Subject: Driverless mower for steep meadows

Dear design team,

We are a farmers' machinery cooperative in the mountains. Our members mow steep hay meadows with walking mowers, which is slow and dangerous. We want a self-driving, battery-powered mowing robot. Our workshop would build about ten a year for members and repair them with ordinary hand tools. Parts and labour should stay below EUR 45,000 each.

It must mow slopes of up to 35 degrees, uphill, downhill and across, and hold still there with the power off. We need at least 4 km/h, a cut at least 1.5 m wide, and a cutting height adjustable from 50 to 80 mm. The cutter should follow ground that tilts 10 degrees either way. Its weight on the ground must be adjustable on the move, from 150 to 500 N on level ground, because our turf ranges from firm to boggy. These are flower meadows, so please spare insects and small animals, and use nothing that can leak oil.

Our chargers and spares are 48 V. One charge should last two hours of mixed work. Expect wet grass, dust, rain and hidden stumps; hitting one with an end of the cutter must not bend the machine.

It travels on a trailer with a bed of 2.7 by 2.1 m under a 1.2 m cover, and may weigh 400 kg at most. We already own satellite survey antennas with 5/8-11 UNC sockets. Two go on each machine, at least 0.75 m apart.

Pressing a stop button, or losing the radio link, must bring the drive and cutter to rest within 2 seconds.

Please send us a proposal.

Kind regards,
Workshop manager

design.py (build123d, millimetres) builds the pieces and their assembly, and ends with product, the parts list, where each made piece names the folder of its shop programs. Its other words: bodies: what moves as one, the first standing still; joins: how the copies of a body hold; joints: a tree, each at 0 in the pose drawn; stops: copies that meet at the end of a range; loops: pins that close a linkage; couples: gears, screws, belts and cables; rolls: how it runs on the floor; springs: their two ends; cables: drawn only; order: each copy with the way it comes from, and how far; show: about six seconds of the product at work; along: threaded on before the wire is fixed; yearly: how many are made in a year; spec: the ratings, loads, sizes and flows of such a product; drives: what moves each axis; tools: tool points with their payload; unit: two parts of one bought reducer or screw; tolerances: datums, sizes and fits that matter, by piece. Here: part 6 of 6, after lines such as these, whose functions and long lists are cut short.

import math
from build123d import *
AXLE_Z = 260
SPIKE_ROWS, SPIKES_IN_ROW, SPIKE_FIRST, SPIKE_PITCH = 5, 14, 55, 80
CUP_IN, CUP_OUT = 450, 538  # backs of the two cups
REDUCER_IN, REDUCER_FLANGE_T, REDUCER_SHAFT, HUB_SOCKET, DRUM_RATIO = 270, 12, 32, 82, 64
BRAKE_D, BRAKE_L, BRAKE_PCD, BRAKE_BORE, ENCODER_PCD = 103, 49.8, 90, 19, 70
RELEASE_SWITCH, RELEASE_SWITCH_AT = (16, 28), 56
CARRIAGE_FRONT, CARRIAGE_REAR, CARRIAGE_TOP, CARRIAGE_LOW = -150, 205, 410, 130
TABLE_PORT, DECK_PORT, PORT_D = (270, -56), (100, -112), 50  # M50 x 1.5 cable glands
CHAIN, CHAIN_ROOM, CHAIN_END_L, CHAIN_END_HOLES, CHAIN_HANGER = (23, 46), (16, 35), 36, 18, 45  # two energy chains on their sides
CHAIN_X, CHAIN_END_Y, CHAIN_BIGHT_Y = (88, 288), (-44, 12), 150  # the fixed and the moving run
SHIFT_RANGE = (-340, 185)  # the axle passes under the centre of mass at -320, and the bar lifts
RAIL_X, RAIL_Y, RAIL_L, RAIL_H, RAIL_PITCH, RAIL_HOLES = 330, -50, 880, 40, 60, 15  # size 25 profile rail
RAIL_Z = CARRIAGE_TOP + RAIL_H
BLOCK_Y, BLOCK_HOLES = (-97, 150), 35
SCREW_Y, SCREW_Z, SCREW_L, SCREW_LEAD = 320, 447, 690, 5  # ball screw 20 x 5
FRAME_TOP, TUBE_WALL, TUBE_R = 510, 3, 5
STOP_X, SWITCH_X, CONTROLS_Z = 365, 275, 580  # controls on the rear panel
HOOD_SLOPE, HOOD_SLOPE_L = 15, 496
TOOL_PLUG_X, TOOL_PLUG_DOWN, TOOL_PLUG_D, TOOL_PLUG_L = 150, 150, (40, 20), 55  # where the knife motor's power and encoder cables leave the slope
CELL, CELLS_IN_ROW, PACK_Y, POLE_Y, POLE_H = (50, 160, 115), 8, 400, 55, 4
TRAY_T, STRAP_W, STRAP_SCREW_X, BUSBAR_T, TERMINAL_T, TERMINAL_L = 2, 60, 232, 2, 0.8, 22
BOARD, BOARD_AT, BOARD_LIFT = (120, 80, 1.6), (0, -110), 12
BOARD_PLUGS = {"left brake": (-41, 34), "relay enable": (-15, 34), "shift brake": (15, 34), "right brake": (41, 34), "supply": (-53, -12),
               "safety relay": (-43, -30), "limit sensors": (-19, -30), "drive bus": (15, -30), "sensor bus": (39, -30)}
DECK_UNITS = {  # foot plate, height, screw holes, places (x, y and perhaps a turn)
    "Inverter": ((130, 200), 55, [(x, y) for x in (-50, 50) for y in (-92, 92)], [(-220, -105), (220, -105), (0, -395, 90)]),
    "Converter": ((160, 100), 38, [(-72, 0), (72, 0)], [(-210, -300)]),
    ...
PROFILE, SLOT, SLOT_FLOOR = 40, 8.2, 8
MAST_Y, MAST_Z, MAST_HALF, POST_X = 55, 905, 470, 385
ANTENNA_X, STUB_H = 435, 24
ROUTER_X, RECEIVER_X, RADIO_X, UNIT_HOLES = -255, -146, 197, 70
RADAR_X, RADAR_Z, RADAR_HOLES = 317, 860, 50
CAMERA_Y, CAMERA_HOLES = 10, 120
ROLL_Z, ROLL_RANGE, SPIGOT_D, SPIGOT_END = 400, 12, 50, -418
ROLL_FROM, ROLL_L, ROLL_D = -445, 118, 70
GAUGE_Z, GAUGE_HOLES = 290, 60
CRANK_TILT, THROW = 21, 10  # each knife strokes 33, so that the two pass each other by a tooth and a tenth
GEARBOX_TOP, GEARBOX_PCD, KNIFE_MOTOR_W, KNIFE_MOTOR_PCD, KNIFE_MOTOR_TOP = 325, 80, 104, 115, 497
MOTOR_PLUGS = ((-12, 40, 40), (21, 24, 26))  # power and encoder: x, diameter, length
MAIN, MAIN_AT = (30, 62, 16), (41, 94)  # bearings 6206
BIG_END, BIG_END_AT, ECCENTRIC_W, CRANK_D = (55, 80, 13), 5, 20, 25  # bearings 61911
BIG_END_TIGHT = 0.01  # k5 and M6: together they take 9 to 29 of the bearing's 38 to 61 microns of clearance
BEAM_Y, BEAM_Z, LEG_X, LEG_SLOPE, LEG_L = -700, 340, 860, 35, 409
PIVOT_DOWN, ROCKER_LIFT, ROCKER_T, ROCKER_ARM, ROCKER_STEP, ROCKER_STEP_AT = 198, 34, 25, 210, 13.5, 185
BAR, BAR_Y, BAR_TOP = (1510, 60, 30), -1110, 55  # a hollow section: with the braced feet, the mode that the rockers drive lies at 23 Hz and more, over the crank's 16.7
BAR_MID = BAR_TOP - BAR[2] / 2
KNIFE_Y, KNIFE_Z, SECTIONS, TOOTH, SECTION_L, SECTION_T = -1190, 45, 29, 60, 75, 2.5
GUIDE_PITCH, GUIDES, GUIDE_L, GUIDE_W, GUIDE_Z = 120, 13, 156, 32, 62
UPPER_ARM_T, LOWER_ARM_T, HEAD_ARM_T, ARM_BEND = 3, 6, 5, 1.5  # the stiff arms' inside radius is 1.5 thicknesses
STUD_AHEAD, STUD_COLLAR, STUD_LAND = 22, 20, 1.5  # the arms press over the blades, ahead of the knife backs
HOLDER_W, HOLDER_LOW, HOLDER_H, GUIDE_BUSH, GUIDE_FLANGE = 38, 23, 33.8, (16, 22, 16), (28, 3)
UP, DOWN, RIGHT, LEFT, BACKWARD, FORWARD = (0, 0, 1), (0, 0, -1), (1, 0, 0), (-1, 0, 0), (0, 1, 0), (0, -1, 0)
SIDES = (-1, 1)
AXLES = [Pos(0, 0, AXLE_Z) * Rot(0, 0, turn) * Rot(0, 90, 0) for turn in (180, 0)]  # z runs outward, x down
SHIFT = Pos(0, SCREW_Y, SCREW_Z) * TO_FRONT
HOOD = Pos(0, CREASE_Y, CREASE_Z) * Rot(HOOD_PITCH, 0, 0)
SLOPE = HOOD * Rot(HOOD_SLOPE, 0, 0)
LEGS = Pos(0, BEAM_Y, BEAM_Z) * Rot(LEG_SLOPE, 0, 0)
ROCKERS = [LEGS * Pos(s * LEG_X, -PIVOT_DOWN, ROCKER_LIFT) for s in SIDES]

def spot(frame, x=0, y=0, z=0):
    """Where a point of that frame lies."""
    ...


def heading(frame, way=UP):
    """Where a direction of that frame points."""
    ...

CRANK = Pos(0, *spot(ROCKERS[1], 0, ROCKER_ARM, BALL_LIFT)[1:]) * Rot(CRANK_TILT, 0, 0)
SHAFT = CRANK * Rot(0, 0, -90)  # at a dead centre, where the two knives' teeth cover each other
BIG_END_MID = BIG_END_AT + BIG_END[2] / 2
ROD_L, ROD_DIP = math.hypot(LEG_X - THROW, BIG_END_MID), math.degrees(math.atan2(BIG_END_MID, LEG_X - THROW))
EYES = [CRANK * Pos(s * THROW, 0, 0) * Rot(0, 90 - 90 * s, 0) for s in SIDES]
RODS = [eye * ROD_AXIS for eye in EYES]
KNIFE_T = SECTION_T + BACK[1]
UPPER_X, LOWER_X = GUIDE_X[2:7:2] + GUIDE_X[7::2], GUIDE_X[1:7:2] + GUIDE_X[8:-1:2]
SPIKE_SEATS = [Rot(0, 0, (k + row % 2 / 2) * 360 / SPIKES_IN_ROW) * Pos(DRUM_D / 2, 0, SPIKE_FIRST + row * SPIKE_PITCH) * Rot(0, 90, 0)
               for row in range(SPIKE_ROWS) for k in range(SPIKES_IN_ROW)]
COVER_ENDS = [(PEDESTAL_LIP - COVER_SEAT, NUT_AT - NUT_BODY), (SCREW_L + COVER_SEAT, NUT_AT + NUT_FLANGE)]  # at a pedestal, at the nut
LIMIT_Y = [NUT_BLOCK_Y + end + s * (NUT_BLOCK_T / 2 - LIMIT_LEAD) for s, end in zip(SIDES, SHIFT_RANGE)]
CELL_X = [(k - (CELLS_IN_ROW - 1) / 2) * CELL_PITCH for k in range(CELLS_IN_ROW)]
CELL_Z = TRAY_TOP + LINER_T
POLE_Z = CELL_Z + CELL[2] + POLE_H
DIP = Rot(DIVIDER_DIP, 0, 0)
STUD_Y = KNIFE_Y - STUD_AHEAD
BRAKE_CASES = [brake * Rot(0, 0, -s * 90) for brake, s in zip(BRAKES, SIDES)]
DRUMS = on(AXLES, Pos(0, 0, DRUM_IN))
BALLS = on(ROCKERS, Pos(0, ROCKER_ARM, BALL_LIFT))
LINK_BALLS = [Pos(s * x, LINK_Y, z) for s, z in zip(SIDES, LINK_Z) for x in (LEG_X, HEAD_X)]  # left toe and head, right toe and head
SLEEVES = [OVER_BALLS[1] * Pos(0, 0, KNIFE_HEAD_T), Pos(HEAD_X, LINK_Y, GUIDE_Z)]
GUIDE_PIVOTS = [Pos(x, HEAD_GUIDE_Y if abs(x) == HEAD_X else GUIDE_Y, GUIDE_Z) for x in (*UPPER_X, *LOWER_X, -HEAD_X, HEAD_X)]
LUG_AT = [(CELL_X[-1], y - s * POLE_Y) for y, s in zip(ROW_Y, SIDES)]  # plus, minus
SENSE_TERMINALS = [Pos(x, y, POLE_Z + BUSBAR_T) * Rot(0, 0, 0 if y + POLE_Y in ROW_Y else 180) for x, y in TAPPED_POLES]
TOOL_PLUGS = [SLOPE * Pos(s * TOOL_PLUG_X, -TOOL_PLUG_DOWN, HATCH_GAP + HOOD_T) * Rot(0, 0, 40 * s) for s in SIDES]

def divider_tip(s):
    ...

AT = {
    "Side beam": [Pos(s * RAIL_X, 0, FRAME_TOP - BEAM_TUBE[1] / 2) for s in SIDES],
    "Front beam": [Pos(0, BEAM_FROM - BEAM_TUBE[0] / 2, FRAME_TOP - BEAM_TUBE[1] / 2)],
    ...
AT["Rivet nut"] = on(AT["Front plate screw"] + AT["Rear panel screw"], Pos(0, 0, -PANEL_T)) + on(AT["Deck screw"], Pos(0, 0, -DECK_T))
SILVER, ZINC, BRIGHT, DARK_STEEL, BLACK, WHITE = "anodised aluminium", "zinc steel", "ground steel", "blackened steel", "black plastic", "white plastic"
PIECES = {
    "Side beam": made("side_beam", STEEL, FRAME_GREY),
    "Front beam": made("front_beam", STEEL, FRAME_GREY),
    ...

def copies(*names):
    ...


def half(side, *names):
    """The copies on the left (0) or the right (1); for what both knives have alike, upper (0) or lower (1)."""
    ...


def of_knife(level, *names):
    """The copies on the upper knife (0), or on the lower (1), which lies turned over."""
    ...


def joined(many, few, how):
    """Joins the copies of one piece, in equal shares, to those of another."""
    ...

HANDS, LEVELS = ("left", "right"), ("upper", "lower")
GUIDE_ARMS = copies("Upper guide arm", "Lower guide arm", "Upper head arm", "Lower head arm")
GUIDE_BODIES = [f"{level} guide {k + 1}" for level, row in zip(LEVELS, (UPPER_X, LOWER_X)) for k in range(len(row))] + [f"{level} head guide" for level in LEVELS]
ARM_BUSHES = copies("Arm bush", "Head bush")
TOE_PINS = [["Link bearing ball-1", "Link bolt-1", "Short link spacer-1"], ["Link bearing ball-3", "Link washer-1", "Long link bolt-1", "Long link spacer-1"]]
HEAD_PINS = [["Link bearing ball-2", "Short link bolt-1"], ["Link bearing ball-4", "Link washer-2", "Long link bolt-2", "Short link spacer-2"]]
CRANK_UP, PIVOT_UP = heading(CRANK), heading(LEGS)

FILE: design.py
BODIES = {
    "chassis": copies("Side beam"),
    "carriage": copies("Carriage table", "Carriage cheek", "Cheek screw", "Tie bar", "Tie screw", "Belly cover", "Belly screw", "Rail block", "Block screw", "Ball nut", "Nut block",
                       "Ball nut bolt", "Nut block bolt", "Hub housing", "Hub screw", "Hub bearing cup", "Hub seal", "Drum reducer", "Reducer screw", "Drum motor", "Drum motor screw",
                       "Drum brake", "Release lever", "Brake screw", "Drum encoder", "Encoder screw", "Nut shim", "Left trough", "Right trough", "Trough screw", "Chain screw",
                       "Spigot pocket", "Pocket screw")
                + half(1, "Cable gland", "Gland nut", "Chain end"),
    "shift screw": copies("Ball screw", "Thrust bearing inner ring", "Thrust nut", "Float bearing inner ring", "Shift coupling", "Shift set screw", "Shift motor shaft"),
    "mower": copies("Spigot", "Spigot collar", "Locking bolt", "Locking nut", "Neck plate", "Neck web", "Head plate", "Crank guard", "Crank housing", "Centring ring", "Motor bell", "Bell screw",
                    "Gearbox screw", "Knife gearbox", "Knife motor", "Knife motor screw", "Main bearing outer ring", "Outer spacer", "Portal tube", "Portal lug", "Lug shim", "Lug bolt", "Portal foot", "Rocker pivot",
                    "Rod tunnel", "Rod seal", "Guard floor", "Floor nut", "Floor screw", "Left hoop", "Right hoop", "Beam stiffener", "Beam rib", "Leg cap", "Leg cap screw",
                    "Pivot bearing inner ring", "Pivot cap", "Pivot nut", "Divider clamp", "Left divider rod", "Right divider rod", "Divider plug", "Divider set screw", "Left swath plate",
                    "Right swath plate", "Prop leg", "Clamp bolt", "Clamp nut", "Bar back", "Bar end", "Foot brace", "Foot bolt", "Guide holder", "Head holder", "Guide bush", "Guide cap", "Guide felt",
                    "Left skid", "Right skid", "Skid bolt", "Skid cushion", "Divider bolt", "Divider nut", "Knife clip", "Clip shim", "Clip bolt"),
    "crank": copies("Crank shaft", "Main bearing inner ring", "Bearing spacer", "Crank nut", "Coupling key", "Knife coupling", "Knife set screw", "Knife gearbox carrier", "Crank key", "Eccentric",
                    "Big end inner ring", "Big end spacer", "Crank washer", "Crank bolt"),
    "knife rotor": copies("Knife motor rotor", "Knife gearbox sun"),
    **{body: [arm, ARM_BUSHES[k], f"Guide pin-{k + 1}", f"Guide shim-{k + 1}", f"Guide bolt-{k + 1}"] for k, (body, arm) in enumerate(zip(GUIDE_BODIES, GUIDE_ARMS))},
}
for k, (hand, level) in enumerate(zip(HANDS, LEVELS)):
    BODIES |= {
        f"{hand} drum": half(k, "Hub shaft", "Hub bearing cone", "Hub nut", "Hub cap", "Drum reducer carrier", "Drum shell", "Drum rim", "Drum disc", "Wrap guard", "Wrap guard screw", "Spike", "Spike screw",
                             "Wheel dowel", "Wheel ring", "Wheel bolt"),
        f"{hand} rotor": half(k, "Drum motor rotor", "Drum reducer sun", "Drum brake disc", "Drum encoder hub", "Encoder set screw"),
        f"{hand} rod": half(k, "Rod eye", "Big end outer ring", "Big end circlip", "Rod stud", "Connecting rod", "Jam nut", "Rod end"),
        f"{hand} rocker": half(k, "Rocker", "Pivot bearing outer ring", "Rocker shoe", "Shoe screw", "Shoe pin", "Toe nut", "Rod end ball", "Rod bush", "Rod washer", "Rod bolt", "Rod nut") + TOE_PINS[k],
        f"{hand} link": half(k, "Knife link", "Link bearing ring"),
        f"{level} knife": [*half(k, "Knife back", "Knife head", "Knife rivet", "Head rivet", "Head sleeve", "Head washer", "Head nut"),
                           *of_knife(k, "Knife section", "Guide section", "Knife stud", "Stud rivet"), *HEAD_PINS[k]],
    }

FRONT_NUTS, REAR_NUTS, DECK_NUTS = copies("Rivet nut")[:16], copies("Rivet nut")[16:20], copies("Rivet nut")[20:]
JOINS = [
    # frame: MAG; hood: TIG
    *joined("Side beam", "Front beam", "weld"), *joined("Mount post", "Front beam", "weld"), *joined("Rail seat", "Side beam", "weld"), *joined("Pedestal pad", "Cross beam", "weld"),
    *[[beam, side, "weld"] for beam in copies("Cross beam", "Rear beam") for side in copies("Side beam")],
    *[[rail, post, "weld"] for rail in copies("Mount rail", "Mount plate") for post in copies("Mount post")],
    *joined("Outrigger", "Side beam", "weld"), *joined("Outrigger cap", "Outrigger", "weld"), *joined("Wing", "Mount post", "weld"),
    *joined(copies("Mount rail", "Roll housing", "Roll stop", "Mount rib"), "Mount plate", "weld"), *joined("Mount rib", "Roll housing", "weld"), *joined("Mount rib", "Mount post", "weld"),
    *joined(copies("Side beam", "Tail shoe"), "Tail skid", "weld"),
    *joined(copies("Left hood side", "Right hood side"), "Hood top", "weld"), *joined("Post grommet", copies("Left hood side", "Right hood side"), "glue"),
    # elastic adhesive tape, whose thickness is not drawn
    *joined(copies("Lid seal", "Corner seal", "Hatch seal"), "Hood top", "glue"), *joined("Lid liner", "Battery lid", "glue"), *joined("Rail skirt", "Side panel", "glue"),
    *joined(copies("Tray liner", "Side foam"), "Battery tray", "glue"), *joined("Row liner", "Tray liner", "glue"), *joined("End pad", "End plate", "glue"),
    *joined("End pad", half(0, "Cell separator")[::CELLS_IN_ROW], "glue"), *joined("Top foam", "Battery strap", "glue"), *joined("Rod seal", "Rod tunnel", "glue"),
    # drums: TIG; head, portal and bar: MAG, with the weld toes on the portal tube ground smooth before coating
    # stiffener, rib and lugs are tacked before any of their seams is run; lugs and legs are bevelled at fitting up and welded through
    # all toes at the lugs and feet are ground, and the rib's ends are ground out into the tube
    *joined("Drum disc", "Drum shell", "weld"), *joined("Drum rim", "Drum shell", "weld"),
    *joined(copies("Spigot", "Neck web"), "Neck plate", "weld"), *joined(copies("Crank guard", "Neck web"), "Head plate", "weld"), *joined(copies("Neck web", "Rod tunnel"), "Crank guard", "weld"),
    *joined(copies("Portal lug", "Portal foot", "Left hoop", "Right hoop", "Beam stiffener", "Beam rib"), "Portal tube", "weld"), *joined("Foot brace", "Portal foot", "weld"),
    *joined("Portal lug", "Beam stiffener", "weld"), *joined("Portal lug", "Beam rib", "weld"),
    *joined(copies("Bar end", "Guide holder", "Head holder"), "Bar back", "weld"),
    *joined(copies("Rocker pivot", "Leg cap"), "Portal tube", "clamp"), *joined("Big end circlip", "Rod eye", "snap"), *joined("Cable tie", "Mast bar", "tie"),
    *joined(copies("Plus boot", "Minus boot"), "Cable lug", "clamp"),
    # rivet nuts
    *joined(FRONT_NUTS[::2], copies("Wing")[::2], "crimp"), *joined(FRONT_NUTS[1::2], copies("Wing")[1::2], "crimp"), *joined(REAR_NUTS, "Rear beam", "crimp"), *joined(DECK_NUTS, "Side beam", "crimp"),
    # clinch parts, bushes, bearing rings, seals, keys and plugs
    *joined("Cover nut", "Side panel", "press"), *joined(copies("Unit nut", "Strap nut", "Board standoff"), "Deck", "press"), *joined("Saddle nut", "Lidar saddle", "press"),
    *joined("Floor nut", "Rod tunnel", "press"), *joined(copies("Hatch nut", "Front hatch nut"), "Hood top", "press"), *joined("Pole cover standoff", "Battery strap", "press"), *joined("Bar cap", "Mast bar", "press"),
    *joined("Roll bush", "Roll housing", "press"), *joined("Guide bush", copies("Guide holder", "Head holder"), "press"), *joined("Guide cap", copies("Guide holder", "Head holder"), "press"),
    *joined("Shoe pin", "Rocker", "press"), *joined("Shoe pin", "Rocker shoe", "press"), *joined("Wheel dowel", "Hub shaft", "press"),
    *joined("Float bearing inner ring", "Ball screw", "press"),
    *joined("Hub bearing cup", "Hub housing", "press"), *joined("Hub bearing cone", "Hub shaft", "press"), *joined("Hub seal", "Hub housing", "press"), *joined("Hub cap", "Hub shaft", "press"),
    *joined(copies("Main bearing inner ring", "Coupling key", "Crank key"), "Crank shaft", "press"),
    *joined("Big end inner ring", "Eccentric", "press"), *joined("Big end spacer", "Eccentric", "press"), *joined("Big end outer ring", "Rod eye", "press"),
    *joined("Pivot bearing outer ring", "Rocker", "press"), *joined("Rod bush", "Rocker", "press"), *joined("Link bearing ring", "Knife link", "press"),
    *joined("Divider plug", copies("Left divider rod", "Right divider rod"), "press"), *joined("Tail plug", "Tail skid", "press"), *joined("Roll buffer", "Roll stop", "press"),
    *joined(ARM_BUSHES, GUIDE_ARMS, "press"), *joined("Knife rivet", "Knife back", "stake"), *joined("Head rivet", "Knife head", "stake"), *joined("Stud rivet", "Knife stud", "stake"),
]


def joint(name, base, at, axis, moves=None, kind="hinge", **more):
    return {"name": name, "type": kind, "on": base, "moves": moves or name, "at": at, "axis": axis, **more}

JOINTS = [
    joint("axle shift", "chassis", (RAIL_X, 0, RAIL_Z - 14), BACKWARD, "carriage", "slide", range=SHIFT_RANGE),
    joint("shift screw", "chassis", spot(SHIFT), FORWARD),
    joint("tool roll", "chassis", (0, ROLL_FROM - ROLL_L / 2, ROLL_Z), BACKWARD, "mower", range=(-ROLL_RANGE, ROLL_RANGE), holds_by="load"),
    joint("knife crank", "mower", spot(CRANK, z=MAIN_AT[1]), CRANK_UP, "crank"),
    joint("knife rotor", "mower", spot(CRANK, z=GEARBOX_TOP), CRANK_UP),
    *[joint(body, "mower", spot(pivot, z=HOLDER_LOW + HOLDER_H / 2 - GUIDE_Z), UP) for body, pivot in zip(GUIDE_BODIES, GUIDE_PIVOTS)],
]
LOOPS = []
for k, (s, hand, level, row) in enumerate(zip(SIDES, HANDS, LEVELS, (UPPER_X, LOWER_X))):
    stud_z = KNIFE_Z - s * (KNIFE_T + STUD_LAND / 2)
    JOINTS += [
        joint(f"{hand} drum", "carriage", spot(AXLES[k], z=CUP_OUT), RIGHT),
        joint(f"{hand} rotor", "carriage", spot(AXLES[k], z=REDUCER_IN), RIGHT),
        joint(f"{hand} rod", "crank", spot(RODS[k]), CRANK_UP, kind="turn-slide"),  # a hinge whose ball bearing tilts by 0.02 degrees
        joint(f"{hand} rocker", "mower", spot(ROCKERS[k], z=ROCKER_T / 2), PIVOT_UP),
        joint(f"{hand} link", f"{hand} rocker", spot(LINK_BALLS[2 * k]), UP, kind="ball"),
        joint(f"{level} knife", f"{level} guide 1", (row[0], STUD_Y, stud_z), UP),
    ]
    LOOPS += [
        {"between": [f"{hand} rod", f"{hand} rocker"], "type": "ball", "at": spot(BALLS[k]), "axis": PIVOT_UP},
        {"between": [f"{hand} link", f"{level} knife"], "type": "ball", "at": spot(LINK_BALLS[2 * k + 1]), "axis": UP},
        {"between": [f"{level} head guide", f"{level} knife"], "at": spot(SLEEVES[k], z=HEAD_ARM_T / 2), "axis": UP},
        *[{"between": [f"{level} guide {n + 2}", f"{level} knife"], "at": (x, STUD_Y, stud_z), "axis": UP} for n, x in enumerate(row[1:])],
    ]


# ---- Order of assembly

def put(what, way=None, travel=None, **more):
    what = copies(what) if isinstance(what, str) else what
    return {"put": what} | ({"from": way, "travel": travel} if way else {}) | more


def built(name, way, travel, *steps, **more):
    """A group that is built aside and then brought in."""
    return [{"group": name, "steps": list(steps)}, put(["@" + name], way, travel, **more)]


def against(way):
    return tuple(-v for v in way)


def from_outside(name, travel):
    return [put(half(k, name), (s, 0, 0), travel) for k, s in enumerate(SIDES)]


def drive_steps(k):
    out, inward, of = (SIDES[k], 0, 0), (-SIDES[k], 0, 0), lambda *names: half(k, *names)
    cups, cones = of("Hub bearing cup"), of("Hub bearing cone")
    return built(f"{HANDS[k]} drive", DOWN, 60,
                 put(of("Hub housing")), put([cups[1], cones[1]], out, 60), put(of("Hub seal"), out, 30), put(of("Hub shaft"), out, 190), put([cups[0], cones[0]], inward, 60),
                 put(of("Hub nut"), inward, 40), put(of("Hub cap", "Wheel dowel"), out, 20), put(of("Carriage cheek"), inward, 40), put(of("Hub screw"), out, 40),
                 put(of("Drum reducer", "Drum reducer carrier", "Drum reducer sun"), inward, 90), put(of("Reducer screw"), inward, 40),
                 put(of("Drum motor", "Drum motor rotor"), inward, 60), put(of("Drum motor screw"), inward, 35),
                 put(of("Drum brake", "Drum brake disc"), inward, 90), put(of("Brake screw"), inward, 80),
                 put(of("Drum encoder", "Drum encoder hub"), inward, 30), put(of("Encoder screw"), inward, 30), put(of("Encoder set screw"), DOWN, 100))


def drum_steps(k):
    out, inward, spikes, screws = (SIDES[k], 0, 0), (-SIDES[k], 0, 0), half(k, "Spike"), half(k, "Spike screw")
    steps = [put(half(k, "Drum disc")), put(half(k, "Drum shell"), out, 180), put(half(k, "Drum rim"), out, 30),
             put(half(k, "Wrap guard"), inward, 160), put(half(k, "Wrap guard screw"), out, 30)]
    for first in range(2 * SPIKES_IN_ROW):  # one line of spikes at a time
        way = heading(DRUMS[k] * SPIKE_SEATS[first])
        inner, *outer = screws[first::2 * SPIKES_IN_ROW]  # on either side of the disc
        steps += [put(spikes[first::2 * SPIKES_IN_ROW], way, 10), put([inner], path=[Vector(way) * -40, Vector(inward) * 160]), put(outer, path=[Vector(way) * -40, Vector(out) * 260])]
    return [*built(f"{HANDS[k]} drum", out, 180, *steps), put(half(k, "Wheel ring"), out, 300), put(half(k, "Wheel bolt"), out, 45)]


def knife_steps(k):
    away = (UP, DOWN)[k]
    sections = sorted(zip(copies("Knife section", "Guide section"), AT["Knife section"] + AT["Guide section"]), key=lambda pair: pair[1].position.X)
    row = [copy for copy, _ in sections if copy in of_knife(k, "Knife section", "Guide section")]
    return built(f"{LEVELS[k]} knife", UP, 25,
                 put(half(k, "Knife back")), put(row[::2], against(away), 4), put(row[1::2], against(away), 4), put(half(k, "Knife head") + of_knife(k, "Knife stud"), away, 15),
                 put(of_knife(k, "Knife rivet", "Head rivet", "Stud rivet"), against(away), 20))


def arm_steps(first, last, bush_side):
    """Some of the guide arms, each with its bush pressed in, and their bolts."""
    return [*[step for k in range(first, last) for step in built(GUIDE_BODIES[k], UP, 45, put([GUIDE_ARMS[k]]), put([ARM_BUSHES[k]], bush_side, 15))],
            put(copies("Guide bolt")[first:last], UP, 30)]


def rod_steps(k):
    along, side = heading(RODS[k], RIGHT), heading(EYES[k])
    return built(f"{HANDS[k]} rod", against(CRANK_UP), 90,
                 put(half(k, "Rod eye")), put(half(k, "Big end outer ring", "Big end inner ring"), side, 25), put(half(k, "Big end circlip"), side, 15), put(half(k, "Eccentric"), side, 30),
                 put(half(k, "Big end spacer"), against(side), 15), put(half(k, "Rod stud"), along, 30), put(half(k, "Connecting rod"), along, 30),
                 *built(f"{HANDS[k]} rod end", along, 30, put(half(k, "Rod end", "Rod end ball")), put(half(k, "Jam nut"), against(along), 30)))


def rocker_steps(k):
    return built(f"{HANDS[k]} rocker", PIVOT_UP, 70,
                 put(half(k, "Rocker")), put(half(k, "Pivot bearing outer ring", "Pivot bearing inner ring"), against(PIVOT_UP), 30), put(half(k, "Rod bush"), PIVOT_UP, 30),
                 put(half(k, "Rocker shoe"), against(PIVOT_UP), 20), put(half(k, "Shoe pin"), against(PIVOT_UP), 40), put(half(k, "Shoe screw"), PIVOT_UP, 45))


def link_steps(k):
    return built(f"{HANDS[k]} link", (SIDES[k], 0, 0), 200, put(half(k, "Knife link")), put(half(k, "Link bearing ring", "Link bearing ball"), UP, 15))


def divider_steps(k):
    return built(f"{HANDS[k]} divider", FORWARD, 30,
                 put(half(k, "Divider clamp")), put(copies("Left divider rod", "Right divider rod")[k:k + 1], heading(DIP, FORWARD), 30),
                 put(half(k, "Divider set screw"), heading(DIP, DOWN), 20), put(half(k, "Divider plug"), heading(divider_tip(SIDES[k])), 20))


FRAME_STEPS = [
    put("Mount plate"), put(copies("Roll housing", "Roll stop"), FORWARD, 120), put(["Mount rail-1"], DOWN, 20), put(["Mount rail-2"], UP, 20), *from_outside("Mount post", 20), *from_outside("Wing", 20),
    put(copies("Mount rib", "Front beam"), BACKWARD, 100), put("Side beam", BACKWARD, 20), put(copies("Cross beam", "Rear beam"), UP, 50),
    put(copies("Rail seat", "Pedestal pad", "Tail skid"), DOWN, 30), put("Tail shoe", DOWN, 30),
    *from_outside("Outrigger", 20), *from_outside("Outrigger cap", 20),
    put(["Roll bush-1"], FORWARD, 40), put(["Roll bush-2"], BACKWARD, 40), put("Roll buffer", FORWARD, 40), put("Strain sensor", BACKWARD, 20), put("Strain sensor screw", BACKWARD, 30),
    put(FRONT_NUTS + copies("Tail plug"), FORWARD, 20), put(REAR_NUTS, BACKWARD, 20), put(DECK_NUTS, UP, 20),
]
UNDER_BLOCKS = [screw for screw, place in zip(copies("Rail screw"), AT["Rail screw"]) if any(abs(place.position.Y - y) < 50 for y in BLOCK_Y)]
SHIFT_STEPS = [
    put(copies("Rail", "Rail block"), DOWN, 30), put([screw for screw in copies("Rail screw") if screw not in UNDER_BLOCKS], DOWN, 35),
    put(UNDER_BLOCKS, DOWN, 35, aside=dict.fromkeys(copies("Rail block"), (0, 110, 0))),
    *built("shift drive", DOWN, 60,
           put(copies("Ball screw", "Ball nut")), put("Nut block", BACKWARD, 350), put("Ball nut bolt", FORWARD, 30),
           put("Rear screw cover", BACKWARD, 310), put("Front screw cover", FORWARD, 310),
           put("Thrust pedestal", BACKWARD, 70), put(copies("Thrust bearing outer ring", "Thrust bearing inner ring"), BACKWARD, 60), put("Thrust nut", BACKWARD, 45),
           put("Motor lantern", BACKWARD, 70), put("Shift coupling", BACKWARD, 60), put(copies("Shift motor", "Shift motor shaft"), BACKWARD, 40), put("Lantern screw", BACKWARD, 90),
           put("Shift set screw", DOWN, 40),
           put(copies("Float bearing outer ring", "Float bearing inner ring"), FORWARD, 25), put("Float pedestal", FORWARD, 30),
           *[put(half(k, name), way, 40) for k, way in enumerate((FORWARD, BACKWARD)) for name in ("Stop post", "Shift buffer")]),
    put("Pedestal screw", DOWN, 90),
]
CARRIAGE_STEPS = [
    *built("carriage", DOWN, 60,
           put("Carriage table"), put(half(1, "Cable gland"), DOWN, 30), put(half(1, "Gland nut") + copies("Nut shim", "Left trough", "Right trough"), UP, 15),
           put(half(1, "Chain end") + copies("Trough screw"), UP, 30), put("Chain screw", DOWN, 30), put("Spigot pocket", DOWN, 30), put("Pocket screw", DOWN, 20),
           *drive_steps(0), *drive_steps(1), put("Cheek screw", UP, 40)),
    put("Block screw", DOWN, 290), put("Nut block bolt", DOWN, 40), put("Tie bar", DOWN, 70), *from_outside("Tie screw", 50), put("Belly cover", DOWN, 290), put("Belly screw", DOWN, 20),
    *[put(half(k, "Release lever"), heading(case, RIGHT), 130) for k, case in enumerate(BRAKE_CASES)],
]
ELECTRIC_STEPS = [
    *built("deck", UP, 120, put("Deck"), put(copies("Unit nut", "Strap nut", "Board standoff"), DOWN, 20), put(half(0, "Cable gland"), UP, 30), put(half(0, "Gland nut"), DOWN, 25),
           put("Limit sensor", UP, 45), put(half(0, "Limit sensor nut"), UP, 20), put(half(1, "Limit sensor nut"), DOWN, 40),
           put("Hanger screw", UP, 60), put("Chain hanger", DOWN, 60), put(half(0, "Chain end"), DOWN, 20)),
    put("Deck screw", UP, 20),
    put(copies(*DECK_UNITS, "Controller board"), UP, 30), put(copies("Unit screw", "Board screw"), UP, 20), put("Battery tray", UP, 30),
    put("Tray liner", UP, 110), put("Side foam", UP, 110), put("Row liner", UP, 110),
    *[put(half(row, "Battery cell"), UP, 130) for row in (0, 1)], put("Cell separator", UP, 130), put("End pad", UP, 130), *from_outside("End plate", 20),
    *[step for k, row in enumerate(("front", "rear")) for step in built(f"{row} strap", UP, 130, put(half(k, "Battery strap")), put(half(k, "Pole cover standoff", "Top foam"), DOWN, 130))],
    put("Strap screw", UP, 20), put(copies("Busbar", "Cable lug"), UP, 15), put("Sense terminal", UP, 15), put("Pole screw", UP, 20),
    put(copies("Plus boot", "Minus boot", "Pole cover"), UP, 20), put("Pole cover screw", UP, 15),
]
COVER_STEPS = [
    *[step for k, s in enumerate(SIDES) for step in built(f"{HANDS[k]} panel", (s, 0, 0), 30, put(half(k, "Side panel")), put(half(k, "Cover nut", "Rail skirt"), (-s, 0, 0), 10))],
    *from_outside("Side panel screw", 15),
    *built("rear panel", BACKWARD, 70, put("Rear panel"), put(copies("Emergency stop button", "Isolator", "Charge socket"), BACKWARD, 60), put("Control nut", FORWARD, 55)),
    put("Rear panel screw", BACKWARD, 20),
    *built("hood", (0, 0.8, 0.6), 400, put("Hood top"), put("Left hood side", LEFT, 20), put("Right hood side", RIGHT, 20), *from_outside("Post grommet", 20),
           put("Lid seal", BACKWARD, 20), put("Corner seal", BACKWARD, 20), put("Hatch nut", heading(HOOD, DOWN), 10), put("Hatch seal", heading(HOOD), 10),
           put("Front hatch nut", heading(SLOPE, DOWN), 10), put("Front hatch seal", heading(SLOPE), 10),
           turn={"at": spot(SLOPE, y=-HOOD_SLOPE_L), "axis": RIGHT, "angle": 12}),
    *built("lid", UP, 40, put("Battery lid"), put("Lid liner", DOWN, 35)), *from_outside("Cover screw", 15), put("Front plate", FORWARD, 30), put("Front plate screw", FORWARD, 15),
]
MAST_STEPS = [
    put("Mast post", UP, 280), put("Post screw", DOWN, 55),
    *built("sensor bar", UP, 40,
           put("Mast bar"), put(copies("Antenna stub", "Router", "GNSS receiver", "Radio receiver", "Thermal camera"), UP, 20), put(copies("Stub screw", "Sensor screw"), DOWN, 60),
           put("Safety radar", FORWARD, 20), put("Radar screw", BACKWARD, 55),
           *built("lidar", UP, 45, put("Lidar saddle"), put(copies("Saddle nut", "Lidar"), UP, 15), put("Lidar screw", DOWN, 20)),
           *built("camera", DOWN, 20, put("Camera shelf"), put("Stereo camera", DOWN, 15), put("Camera screw", UP, 20)), put("Saddle screw", DOWN, 60)),
    put("Mast screw", UP, 70), put("GNSS antenna", UP, 25), *from_outside("Bar cap", 20), put("Cable tie", in_place="tied"),
    put("Hatch", path=[heading(HOOD, (0, 0, 5)), heading(HOOD, (0, 300, 0))]), put("Hatch screw", heading(HOOD), 15),
    *built("front hatch", heading(SLOPE), 60, put("Front hatch"), put(copies("Power plug", "Signal plug"), heading(SLOPE), 20), put(copies("Power plug nut", "Signal plug nut"), heading(SLOPE, DOWN), 20)),
    put("Front hatch screw", heading(SLOPE), 15),
]
HEAD_STEPS = [
    put("Neck plate"), put("Spigot", BACKWARD, 30), put("Neck web", FORWARD, 20), put("Head plate", CRANK_UP, 20), put("Crank guard", heading(CRANK, FORWARD), 30),
    *from_outside("Rod tunnel", 20), put("Floor nut", CRANK_UP, 15), put("Crank housing", CRANK_UP, 110),
    *built("crank shaft", CRANK_UP, 150,
           put("Crank shaft"), put(["Main bearing outer ring-1", "Main bearing inner ring-1"], CRANK_UP, 140), put(copies("Bearing spacer", "Outer spacer"), CRANK_UP, 125),
           put(["Main bearing outer ring-2", "Main bearing inner ring-2"], CRANK_UP, 75), put("Crank nut", CRANK_UP, 60), put(copies("Coupling key", "Crank key"), heading(SHAFT, RIGHT), 15)),
    put("Centring ring", CRANK_UP, 60), put("Knife coupling", CRANK_UP, 50), put("Knife set screw", heading(SHAFT, LEFT), 25),
    *built("knife gearbox", CRANK_UP, 100,
           put(copies("Knife gearbox", "Knife gearbox carrier", "Knife gearbox sun")), put("Motor bell", against(CRANK_UP), 60), put("Gearbox screw", against(CRANK_UP), 30)),
    put("Bell screw", CRANK_UP, 40), put(copies("Knife motor", "Knife motor rotor"), CRANK_UP, 55), put("Knife motor screw", CRANK_UP, 35),
    *rod_steps(1), *rod_steps(0), put("Crank washer", against(CRANK_UP), 20), put("Crank bolt", against(CRANK_UP), 30),
    *[put(half(k, "Rod seal"), heading(rod, RIGHT), ROD_L - 100) for k, rod in enumerate(RODS)], put("Guard floor", path=[heading(CRANK, (0, 0, -5)), heading(CRANK, (0, -200, 0))]), put("Floor screw", against(CRANK_UP), 20),
]
MOWER_STEPS = [
    put("Portal tube"), put("Beam stiffener", DOWN, 30), put("Beam rib", BACKWARD, 30), put("Portal lug", BACKWARD, 60),
    put("Portal foot", heading(LEGS, FORWARD), 20), put(copies("Left hoop", "Right hoop"), BACKWARD, 30),
    *from_outside("Foot brace", 80), put("Rocker pivot", PIVOT_UP, 40), put("Leg cap", against(PIVOT_UP), 40), put("Leg cap screw", against(PIVOT_UP), 60),
    *built("bar", DOWN, 20, put("Bar back"), *from_outside("Bar end", 20), put(copies("Guide holder", "Head holder"), BACKWARD, 20),
           put(copies("Guide bush")[::2], UP, 20), put(copies("Guide bush")[1::2], DOWN, 30)),
    put("Foot bolt", UP, 35), put("Guide pin", DOWN, 50), put("Guide cap", DOWN, 15), put("Guide felt", UP, 15), put("Guide shim", UP, 10),
    *arm_steps(len(UPPER_X), GUIDES - 2, UP), *knife_steps(1), *knife_steps(0), *arm_steps(0, len(UPPER_X), DOWN),
    *[put(half(k, name), way, 35) for k, way in enumerate((UP, DOWN)) for name in ("Clip shim", "Knife clip", "Clip bolt")],
    *link_steps(0), *link_steps(1), put(copies("Short link spacer", "Long link spacer"), UP, 20), put("Head sleeve", UP, 15),
    *arm_steps(GUIDES - 2, GUIDES, UP), put("Head washer", UP, 10),
    *rocker_steps(0), *rocker_steps(1), put("Pivot cap", PIVOT_UP, 30), put("Pivot nut", PIVOT_UP, 25),
    put("Link washer", DOWN, 20), put(copies("Link bolt", "Short link bolt", "Long link bolt"), DOWN, 60), put(copies("Toe nut", "Head nut"), UP, 18),
    put(copies("Left skid", "Right skid"), DOWN, 100), *from_outside("Skid bolt", 25),
    *divider_steps(0), *divider_steps(1), put(copies("Left swath plate", "Right swath plate"), BACKWARD, 30), put("Prop leg", BACKWARD, 30), put("Clamp bolt", FORWARD, 110), put("Clamp nut", BACKWARD, 20),
    *from_outside("Skid cushion", 40), put("Divider bolt", UP, 50), put("Divider nut", DOWN, 20),
    *built("head", UP, 120, *HEAD_STEPS), put("Lug shim", DOWN, 160), *from_outside("Lug bolt", 30),
    put("Rod bolt", PIVOT_UP, 60), put("Rod washer", path=[tuple(Vector(PIVOT_UP) * -15.5), tuple(Vector(heading(LEGS, BACKWARD)) * 70)]),
    *[put(half(k, "Rod nut"), path=[tuple(Vector(PIVOT_UP) * -13), (-s * 60, 0, 0)]) for k, s in enumerate(SIDES)],
]
ORDER = [*FRAME_STEPS, *SHIFT_STEPS, *ELECTRIC_STEPS, *COVER_STEPS, *MAST_STEPS, *CARRIAGE_STEPS, *drum_steps(0), *drum_steps(1),
         *built("mower", FORWARD, 180, *MOWER_STEPS), put("Spigot collar", path=[(0, 24, 0), (0, 0, -100)]), put("Locking bolt", RIGHT, 100), put("Locking nut", LEFT, 30)]


# Rails
#   48 V: 16 cells, 51.2 V 100 Ah, 43 A in work, 150 A with every drive at its rating. Plus, 35 mm2: 200 A fuse, isolator, two contactors in series, fuse block.
#         Return: fuse block, battery manager, minus pole. Converter (15 A) and charge socket (30 A) have their fuses ahead of the contactors.
#         The battery manager has 17 fused sense leads, to the 15 busbars and both end poles, and a thermistor lead.
#   24 V: converter, 12.5 A, three fused outputs: controller board, safety relay and contactor coils (3 A); brakes (4 A); navigation computer with the mast (5 A).
#   5 V: on the board for its controller; from each inverter for its encoder; from the router for the stereo camera.
# Loads
#   Drum motors (40 A, 3 x 6 mm2) and knife motor (55 A, 3 x 10 mm2): an inverter each behind 100 A on 16 mm2, screened motor cable, encoder cable.
#   Shift motor: shift driver behind 30 A, one hybrid cable with the encoder.
#   Two drum brakes and the shift brake: three of the board's low-side outputs. Their plus comes through the safety relay, and meets no other plus on the board.
#   Braking: the drives feed the pack. When that is full or freezing, and the battery manager blocks the charge, the chopper (behind 60 A, on the drives' side of the
#         contactors) puts the resistor across the bus at 59 V: 2.9 kW, against 2.5 kW at full speed down 35 degrees. It reports this, and the descent is slowed to 0.2 m/s,
#         which the resistor bears for good. The charger stops at 90 per cent, which leaves room for 550 m of descent.
#   Contactors: each coil on a contact and a lead of its own from the safety relay; their mirror contacts and the dry contact of the board's enable relay close its feedback loop.
#   Hand releases: each brake's switch lies in both channels, in series with the stop buttons, so that nothing drives while a lever is off its rest.
#   Stop buttons, radio stop and radar: the safety relay's two channels. Its instant contact tells the board, which ramps the drums down and has the knife's inverter
#         brake it in 0.2 s; 1.5 s later the other contacts open safe torque off, both contactors and the brakes.
#         The radar watches the way ahead; it sees neither knives nor crank, which has a closed guard.
#   The drums' torque is limited by the axle's place and the slope, so that the skids stay down: 1 m/s2 at most, and 0.5 m/s in reverse.
#         For turns and tracks the axle runs under the centre of mass, and the drums hold the bar up by the inertial unit's pitch.
#   Limit sensors: the board's inputs. Strain sensor: the navigation computer's CAN.
#   Lidar, both cameras and the GNSS receiver with its two antennas: the router's switch, and one cable down the left post.
# The leads' own plugs and ties are not drawn

def cable(d, *way, finish="black rubber"):
    """A cable along corners, rounded to 3.5 diameters or to a corner's fourth number; a body's name among them says what carries those that follow."""
    body, bodies, corners, radii = "chassis", [], [], []
    for item in way:
        if isinstance(item, str):
            body = item
        else:
            bodies.append(body)
            corners.append(Vector(item[:3]))
            radii.append(item[3] if len(item) > 3 else 3.5 * d)
    runs = [(b - a).normalized() for a, b in zip(corners, corners[1:])]
    through = [(bodies[0], corners[0], runs[0])]
    for body, corner, radius, before, after in zip(bodies[1:], corners[1:], radii[1:], runs, runs[1:]):
        back = radius * math.tan(math.radians(before.get_angle(after) / 2))
        through += [(body, corner - before * back, before), (body, corner + after * back, after)]
    return {"d": d, "finish": finish, "through": [[body, tuple(at), tuple(run)] for body, at, run in through + [(bodies[-1], corners[-1], runs[-1])]]}


def plug(name, z):
    """From a socket of the board straight up to that level."""
    x, y = (a + b for a, b in zip(BOARD_AT, BOARD_PLUGS[name]))
    return (x, y, FRAME_TOP + BOARD_LIFT + BOARD[2]), (x, y, z)


def down_post(s, y):
    """Into the slot of a post on that side of it (-1 front, 1 rear), down through the hood, and out again."""
    return [(s * POST_X, MAST_Y + y * out, z) for out, z in ((30, 790), (16, 760), (16, 610), (40, 570))]


def knife_cables(d, k):
    """From the inverter to a socket in the front hatch, in a loop that lets it be lifted; and from its plug down the slope, and over the visor in a bight to the motor."""
    s, socket, level, (x, _, length) = SIDES[k], TOOL_PLUGS[k], KNIFE_MOTOR_TOP - 85, MOTOR_PLUGS[k]
    lift = TOOL_PLUG_D[k] / 2 + 5
    return [cable(d, (s * 84, -410, 545), (s * 320, -410, 545), (s * 320, -175, 592), spot(socket, z=-99), spot(socket, z=-9)),
            cable(d, spot(socket, 0, -TOOL_PLUG_L, lift), spot(socket, 0, -230, 14), spot(SLOPE, s * 270, -450, 18), (s * 30, -505, 603), (s * 20, -562, 705, 8 * d),
                  "mower", (*spot(CRANK, x, 160, level), 5 * d), spot(CRANK, x, KNIFE_MOTOR_W / 2 + length, level))]


def through_chain(s, z):
    """From the fixed end of an energy chain round its bight, at that level."""
    radius = (CHAIN_X[1] - CHAIN_X[0]) / 2 - 2
    return [(s * CHAIN_X[0], CHAIN_BIGHT_Y + radius, z, radius), "carriage", (s * CHAIN_X[1], CHAIN_BIGHT_Y + radius, z, radius)]


def to_carriage(s, ahead, high, z, low):
    """Down through the deck's gland, so far ahead of its middle, along the energy chain, and down through the table's gland."""
    (fixed, moving), upper, lower, down = CHAIN_X, DECK_PORT[1] - ahead, TABLE_PORT[1] - ahead, TABLE_PORT[0] + 8
    return [(s * fixed, upper, high), (s * fixed, upper, z), *through_chain(s, z), (s * moving, CHAIN_END_Y[1] - CHAIN_END_L / 2, z), (s * down, lower, z), (s * down, lower, low)]


def sense_lead(k, terminal):
    """From a fused terminal along the top of the pack to the battery manager."""
    x, y, z = spot(terminal, 0, TERMINAL_L, 2.6)
    lane, end = spot(terminal, y=TERMINAL_L + 6 + 2 * (k % CELLS_IN_ROW))[1], 450 + 3 * k
    return cable(1.5, (x, y, z), (x, lane, z), (228, lane, z), (228, lane, 620), (270, end, 580), (270, end, 538), finish=GREY)


RED, ORANGE, GREY, VIOLET, YELLOW = "red rubber", "orange rubber", "grey rubber", "#6a3d9a rubber", "yellow rubber"
BEHIND_BAR = MAST_Y + 58
PLUS, MINUS = ((x + 38, y, POLE_Z + 5) for x, y in LUG_AT)
CABLES = [
    # 48 V
    cable(10, PLUS, (258, *PLUS[1:]), (285, 325, 600), (285, 325, 549), finish=RED),
    cable(10, (354, 325, 531), (398, 325, 531), (380, 440, 580), (275, 505, 580), (275, 558, 580), finish=RED),
    cable(10, (285.5, 570, 580), (330, 570, 580), (330, 490, 608), (330, 170, 608), (190, 170, 608), (130, 170, 562), (89, 170, 562), finish=RED),
    cable(10, (31, 170, 562), (-31, 170, 562), finish=RED),
    cable(10, (-60, 142, 535), (-60, 105, 535), finish=RED),
    cable(10, MINUS, (295, *MINUS[1:]), (295, MINUS[1], 538)),
    cable(10, (335, 480, 526), (406, 480, 526), (406, 215, 526), (130, 215, 526), (130, 80, 526), (69, 80, 526)),
    *[cable(7, (s * 55, 55, z), (s * 55, 22, z), (s * 205, 22, z), (s * 205, -21, z), finish=finish) for s in SIDES for z, finish in ((526, "black rubber"), (540, RED))],
    *[cable(7, (x, 70, 549), (x, 70, 625), (x, -302, 625), (x, -302, 535), (x, -330, 535), finish=finish) for x, finish in ((-12, "black rubber"), (12, RED))],
    *[cable(6, (x, 55, 528), (x, 10, 528), finish=finish) for x, finish in ((-12, "black rubber"), (12, RED))],
    cable(8, (44, -10, 528), (120, -10, 528), (120, -40, 595), (360, -40, 595), (360, -185, 595), (360, -185, 543), finish=ORANGE),
    cable(6, (50, 92, 549), (50, 92, 590), (205, 100, 590), (205, 100, 545)),
    *[sense_lead(k, terminal) for k, terminal in enumerate(SENSE_TERMINALS)],
    cable(2, (CELL_X[-1] + 18, 548, CELL_Z + CELL[2]), (CELL_X[-1] + 18, 548, 641), (235, 540, 641), (262, 505, 570), (262, 505, 538), finish=GREY),
    # auxiliary fuses: feed, return, charge socket, converter
    cable(6, (89, 170, 538), (206, 172, 538), finish=RED),
    cable(6, (206, 186, 524), (150, 186, 524), (150, 95, 542), (69, 95, 542)),
    cable(8, (-SWITCH_X, 576, CONTROLS_Z), (-SWITCH_X, 208, CONTROLS_Z), (250, 208, CONTROLS_Z), (250, 188, 543)),
    cable(6, (225, 180, 543), (225, 180, 580), (60, 110, 645), (-70, -60, 645), (-105, -215, 535), (-105, -290, 525), (-146, -290, 525)),
    # 24 V, bus and stop circuit
    cable(5, *plug("supply", 565), (-125, -200, 565), (-165, -222, 524), (-165, -250, 524)),
    cable(5, (-210, -350, 524), (-210, -477, 524), (210, -477, 524), (210, -360, 524)),
    cable(6, (-255, -250, 530), (-255, -225, 530), (-320, -225, 545), (-320, 20, 545), (-300, 112, 560), (-274, 112, 560), finish=RED),
    cable(5, *plug("sensor bus", 565), (105, -215, 565), (105, -300, 530), (141, -300, 530), finish=VIOLET),
    cable(5, *plug("drive bus", 580), (90, -155, 580), (120, -160, 530), (155, -160, 530), finish=VIOLET),
    *[cable(5, (s * 155, -175, z), (s * 45, -175, z), (s * 45, -330, z), finish=finish) for s in SIDES for z, finish in ((522, VIOLET), (530, YELLOW))],
    cable(5, (245, -21, 530), (245, 85, 530), finish=VIOLET),
    cable(5, (44, -38, 524), (155, -38, 524), finish=VIOLET),
    cable(5, (-245, -21, 530), (-245, 95, 530), finish=YELLOW),
    cable(5, (274, 135, 538), (305, 135, 538), (305, 260, 538), (254, 285, 538), (254, 360, 538), (265, 380, 526), (265, 396, 526), finish=VIOLET),
    cable(5, *plug("safety relay", 615), (-230, 120, 615), (-230, 120, 583), finish=YELLOW),
    cable(4, *plug("relay enable", 605), (-250, 110, 605), (-250, 110, 583), finish=GREY),
    *[cable(5, (x, 135, 583), (x, 135, z), (s * 60, 160, z), (s * 60, 160, 581), finish=YELLOW) for s, x, z in ((-1, -200, 605), (1, -212, 615))],
    cable(4, (STOP_X, 580, 569.5), (STOP_X, 580, 530), (-STOP_X, 580, 530), (-STOP_X, 580, 569.5), finish=YELLOW),
    cable(4, (-STOP_X, 553, CONTROLS_Z), (-STOP_X, 130, 550), (-274, 130, 550), finish=YELLOW),
    # shift drive and its sensors
    cable(7, (200, 85, 532), (200, 50, 532), (160, 15, 590), (112, -104, 590), (112, -104, 470), (112, 560, 470), (80, 560, 450), (46, 560, 450), finish=ORANGE),
    cable(4, *plug("shift brake", 575), (104, -97, 575), (104, -97, 472), (104, 576, 472), (70, 576, 448), (46, 576, 448), finish=GREY),
    cable(4, *plug("limit sensors", 575), (0, LIMIT_Y[0], 575), (0, LIMIT_Y[0], 527), finish=GREY),
    cable(4, *plug("limit sensors", 595), (-19, 110, 595), (0, 140, 545), (0, LIMIT_Y[1], 545), (0, LIMIT_Y[1], 527), finish=GREY),
    cable(4, (0, -522, GAUGE_Z), (0, -502, GAUGE_Z), (-135, -502, GAUGE_Z), (-135, -502, 448), (-125, -465, 448), (-112, -425, 472), (-112, -120, 472), (-112, -120, 590),
          (-80, -210, 590), (160, -210, 590), (160, -218, 535), (160, -240, 535), finish=VIOLET),
    # drums: motor, encoder, brake and release switch, through an energy chain on each side
    *[cable(14, (s * 220, -100, 568), (s * 220, -100, 630), *to_carriage(s, -1, 630, 446, 326), (s * 242, -118, 326), (s * 166, -118, 326), (s * 166, -25, 330), finish=ORANGE) for s in SIDES],
    *[cable(5, (s * 155, -70, 530), (s * 125, -70, 530), (s * 122, -77, 585), *to_carriage(s, 9, 585, 435, 352), (s * 150, -60, 352), (s * 64, -60, 295), (s * 64, -24.3, 274), finish=GREY) for s in SIDES],
    *[cable(4, *plug(f"{hand} brake", 565), *to_carriage(s, 14, 565, 430, 358), (s * 105, -30, 358), (s * 105, 0, 345), (s * 105, 0, AXLE_Z + BRAKE_D / 2), finish=GREY) for s, hand in zip(SIDES, HANDS)],
    *[cable(4, (x, 105, 583), (x, 105, 625), (s * 70, 0, 625), *to_carriage(s, -13, 625, 425, 368), (s * 105, RELEASE_SWITCH_AT, 368), (s * 105, RELEASE_SWITCH_AT, AXLE_Z + RELEASE_SWITCH[1] / 2), finish=YELLOW)
      for s, x in zip(SIDES, (-212, -200))],
    # the chains' links are drawn as two round bands
    *[cable(CHAIN[0], (s * CHAIN_X[0], CHAIN_END_Y[0] + CHAIN_END_L / 2, z), *through_chain(s, z), (s * CHAIN_X[1], CHAIN_END_Y[1] + CHAIN_END_L / 2, z), finish=BLACK)
      for s in SIDES for z in (CARRIAGE_TOP + 2 + share * CHAIN[1] for share in (0.25, 0.75))],
    # knife motor and its encoder
    *knife_cables(18, 0), *knife_cables(6, 1),
    # mast
    cable(4, (-ANTENNA_X, MAST_Y + 18, 955), (-ANTENNA_X, BEHIND_BAR, 955), (-175, BEHIND_BAR, 942), (-175, MAST_Y + 30, 942)),
    cable(4, (ANTENNA_X, MAST_Y + 18, 955), (ANTENNA_X, BEHIND_BAR, 955), (-115, BEHIND_BAR, 942), (-115, MAST_Y + 30, 942)),
    cable(4, (RECEIVER_X, MAST_Y + 30, 932), (RECEIVER_X, BEHIND_BAR - 5, 932), (-215, BEHIND_BAR - 5, 932), (-215, MAST_Y + 35, 932)),
    cable(4, (0, MAST_Y + 22, 937), (0, BEHIND_BAR, 937), (-230, BEHIND_BAR, 935), (-230, MAST_Y + 35, 935)),
    cable(4, (0, MAST_Y + 43.5, 967), (0, BEHIND_BAR + 5, 967), (-245, BEHIND_BAR + 5, 935), (-245, MAST_Y + 35, 935)),
    cable(4, (-40, CAMERA_Y + 17, 866), (-40, BEHIND_BAR, 866), (-260, BEHIND_BAR, 932), (-260, MAST_Y + 35, 932)),
    cable(5, (-290, MAST_Y + 35, 933), (-290, BEHIND_BAR + 8, 933), *down_post(-1, 1), (-345, 95, 540), (-305, 60, 530), (-305, -477, 530), (250, -477, 530), (250, -360, 530)),
    cable(4, (RADAR_X, MAST_Y - PROFILE / 2, 850), (RADAR_X, BEHIND_BAR, 850), (230, BEHIND_BAR, 937), (230, MAST_Y + 30, 937)),
    cable(5, (255, MAST_Y + 30, 937), (255, BEHIND_BAR + 8, 937), *down_post(1, 1), (340, 128, 570), (-150, 124, 570), (-186, 124, 570)),
]

product = {
    "name": "AMEA slope mowing robot",
    "yearly": 10,
    "pieces": PIECES,
    "bodies": BODIES,
    "joins": JOINS,
    "joints": JOINTS,
    "loops": LOOPS,
    "stops": [
        {"joint": "axle shift", "at": SHIFT_RANGE[0], "between": ["Nut block-1", "Shift buffer-3"]},
        {"joint": "axle shift", "at": SHIFT_RANGE[1], "between": ["Nut block-1", "Shift buffer-1"]},
        *[{"joint": "tool roll", "at": s * ROLL_RANGE, "between": ["Neck plate-1", f"Roll buffer-{k + 1}"]} for k, s in enumerate(SIDES)],
    ],
    "springs": [{"copy": copy, "from": ["chassis", spot(SHIFT, z=wide)], "to": ["carriage", spot(SHIFT, z=narrow)]}
                for copy, (wide, narrow) in zip(copies("Rear screw cover", "Front screw cover"), COVER_ENDS)],
    "couples": [
        *[{"follows": f"{hand} rotor", "drive": f"{hand} drum", "ratio": DRUM_RATIO, "between": half(k, "Drum reducer sun", "Drum reducer carrier"), "unit": True} for k, hand in enumerate(HANDS)],
        {"follows": "knife rotor", "drive": "knife crank", "ratio": 3, "between": copies("Knife gearbox sun", "Knife gearbox carrier"), "unit": True},
        {"follows": "shift screw", "drive": "axle shift", "ratio": 360 / SCREW_LEAD, "between": copies("Ball screw", "Ball nut"), "unit": True},
    ],
    "drives": [
        *[{"joint": f"{hand} drum", "by": half(k, "Drum motor", "Drum motor rotor"), "rated": 335, "peak": 500, "speed": 280, "brake": True} for k, hand in enumerate(HANDS)],
        {"joint": "axle shift", "by": copies("Shift motor", "Shift motor shaft"), "rated": 4000, "peak": 7000, "speed": 50, "brake": True},
        {"joint": "knife crank", "by": copies("Knife motor", "Knife motor rotor"), "rated": 22, "peak": 55, "speed": 6000, "brake": False},
    ],
    "tools": [{"on": "Bar back-1", "at": (0, KNIFE_Y, KNIFE_Z), "payload_kg": 10}],  # wet grass on the bar, an estimate; the mower itself is the carrier's payload
    "rolls": {"along": FORWARD, "wheels": [[f"{hand} drum", *half(k, "Spike")] for k, hand in enumerate(HANDS)]},
    "tolerances": {
        "Eccentric": {"features": [{"at": (0, THROW + (BIG_END[0] + BIG_END_TIGHT) / 2, BIG_END_MID), "size": (-0.008, 0.005), "ra": 0.8}]},
        "Rod eye": {"features": [{"at": (0, 0, BIG_END_MID), "size": (-0.01, 0.009), "ra": 1.6}]},
    },
    "cables": CABLES,
    "order": ORDER,
    "show": [
        {"move": {"axle shift": -280, "tool roll": 0, "knife crank": 1440}, "seconds": 3.2},
        {"move": {"roll": 1400, "axle shift": 0, "tool roll": 0, "knife crank": 4320}, "seconds": 3.4, "steady": True},
    ],
    # Loads: one end of the bar against a stump, where the drums' peak pull turns the machine aside at 1,700 N; the drum's brake; the knife drive's peak.
    "spec": {"grams": 300000, "volts": 48, "watts": 2200, "run_hours": 2, "use": "vehicle, outdoor",
             "loads": [{"on": "Bar end-2", "newtons": 1700, "way": BACKWARD, "at": (LEG_X, BAR_Y - BAR[1] / 2, BAR_MID)},
                       {"joint": "right drum", "newton_metres": 520}, {"joint": "knife crank", "newton_metres": 55}]},
}
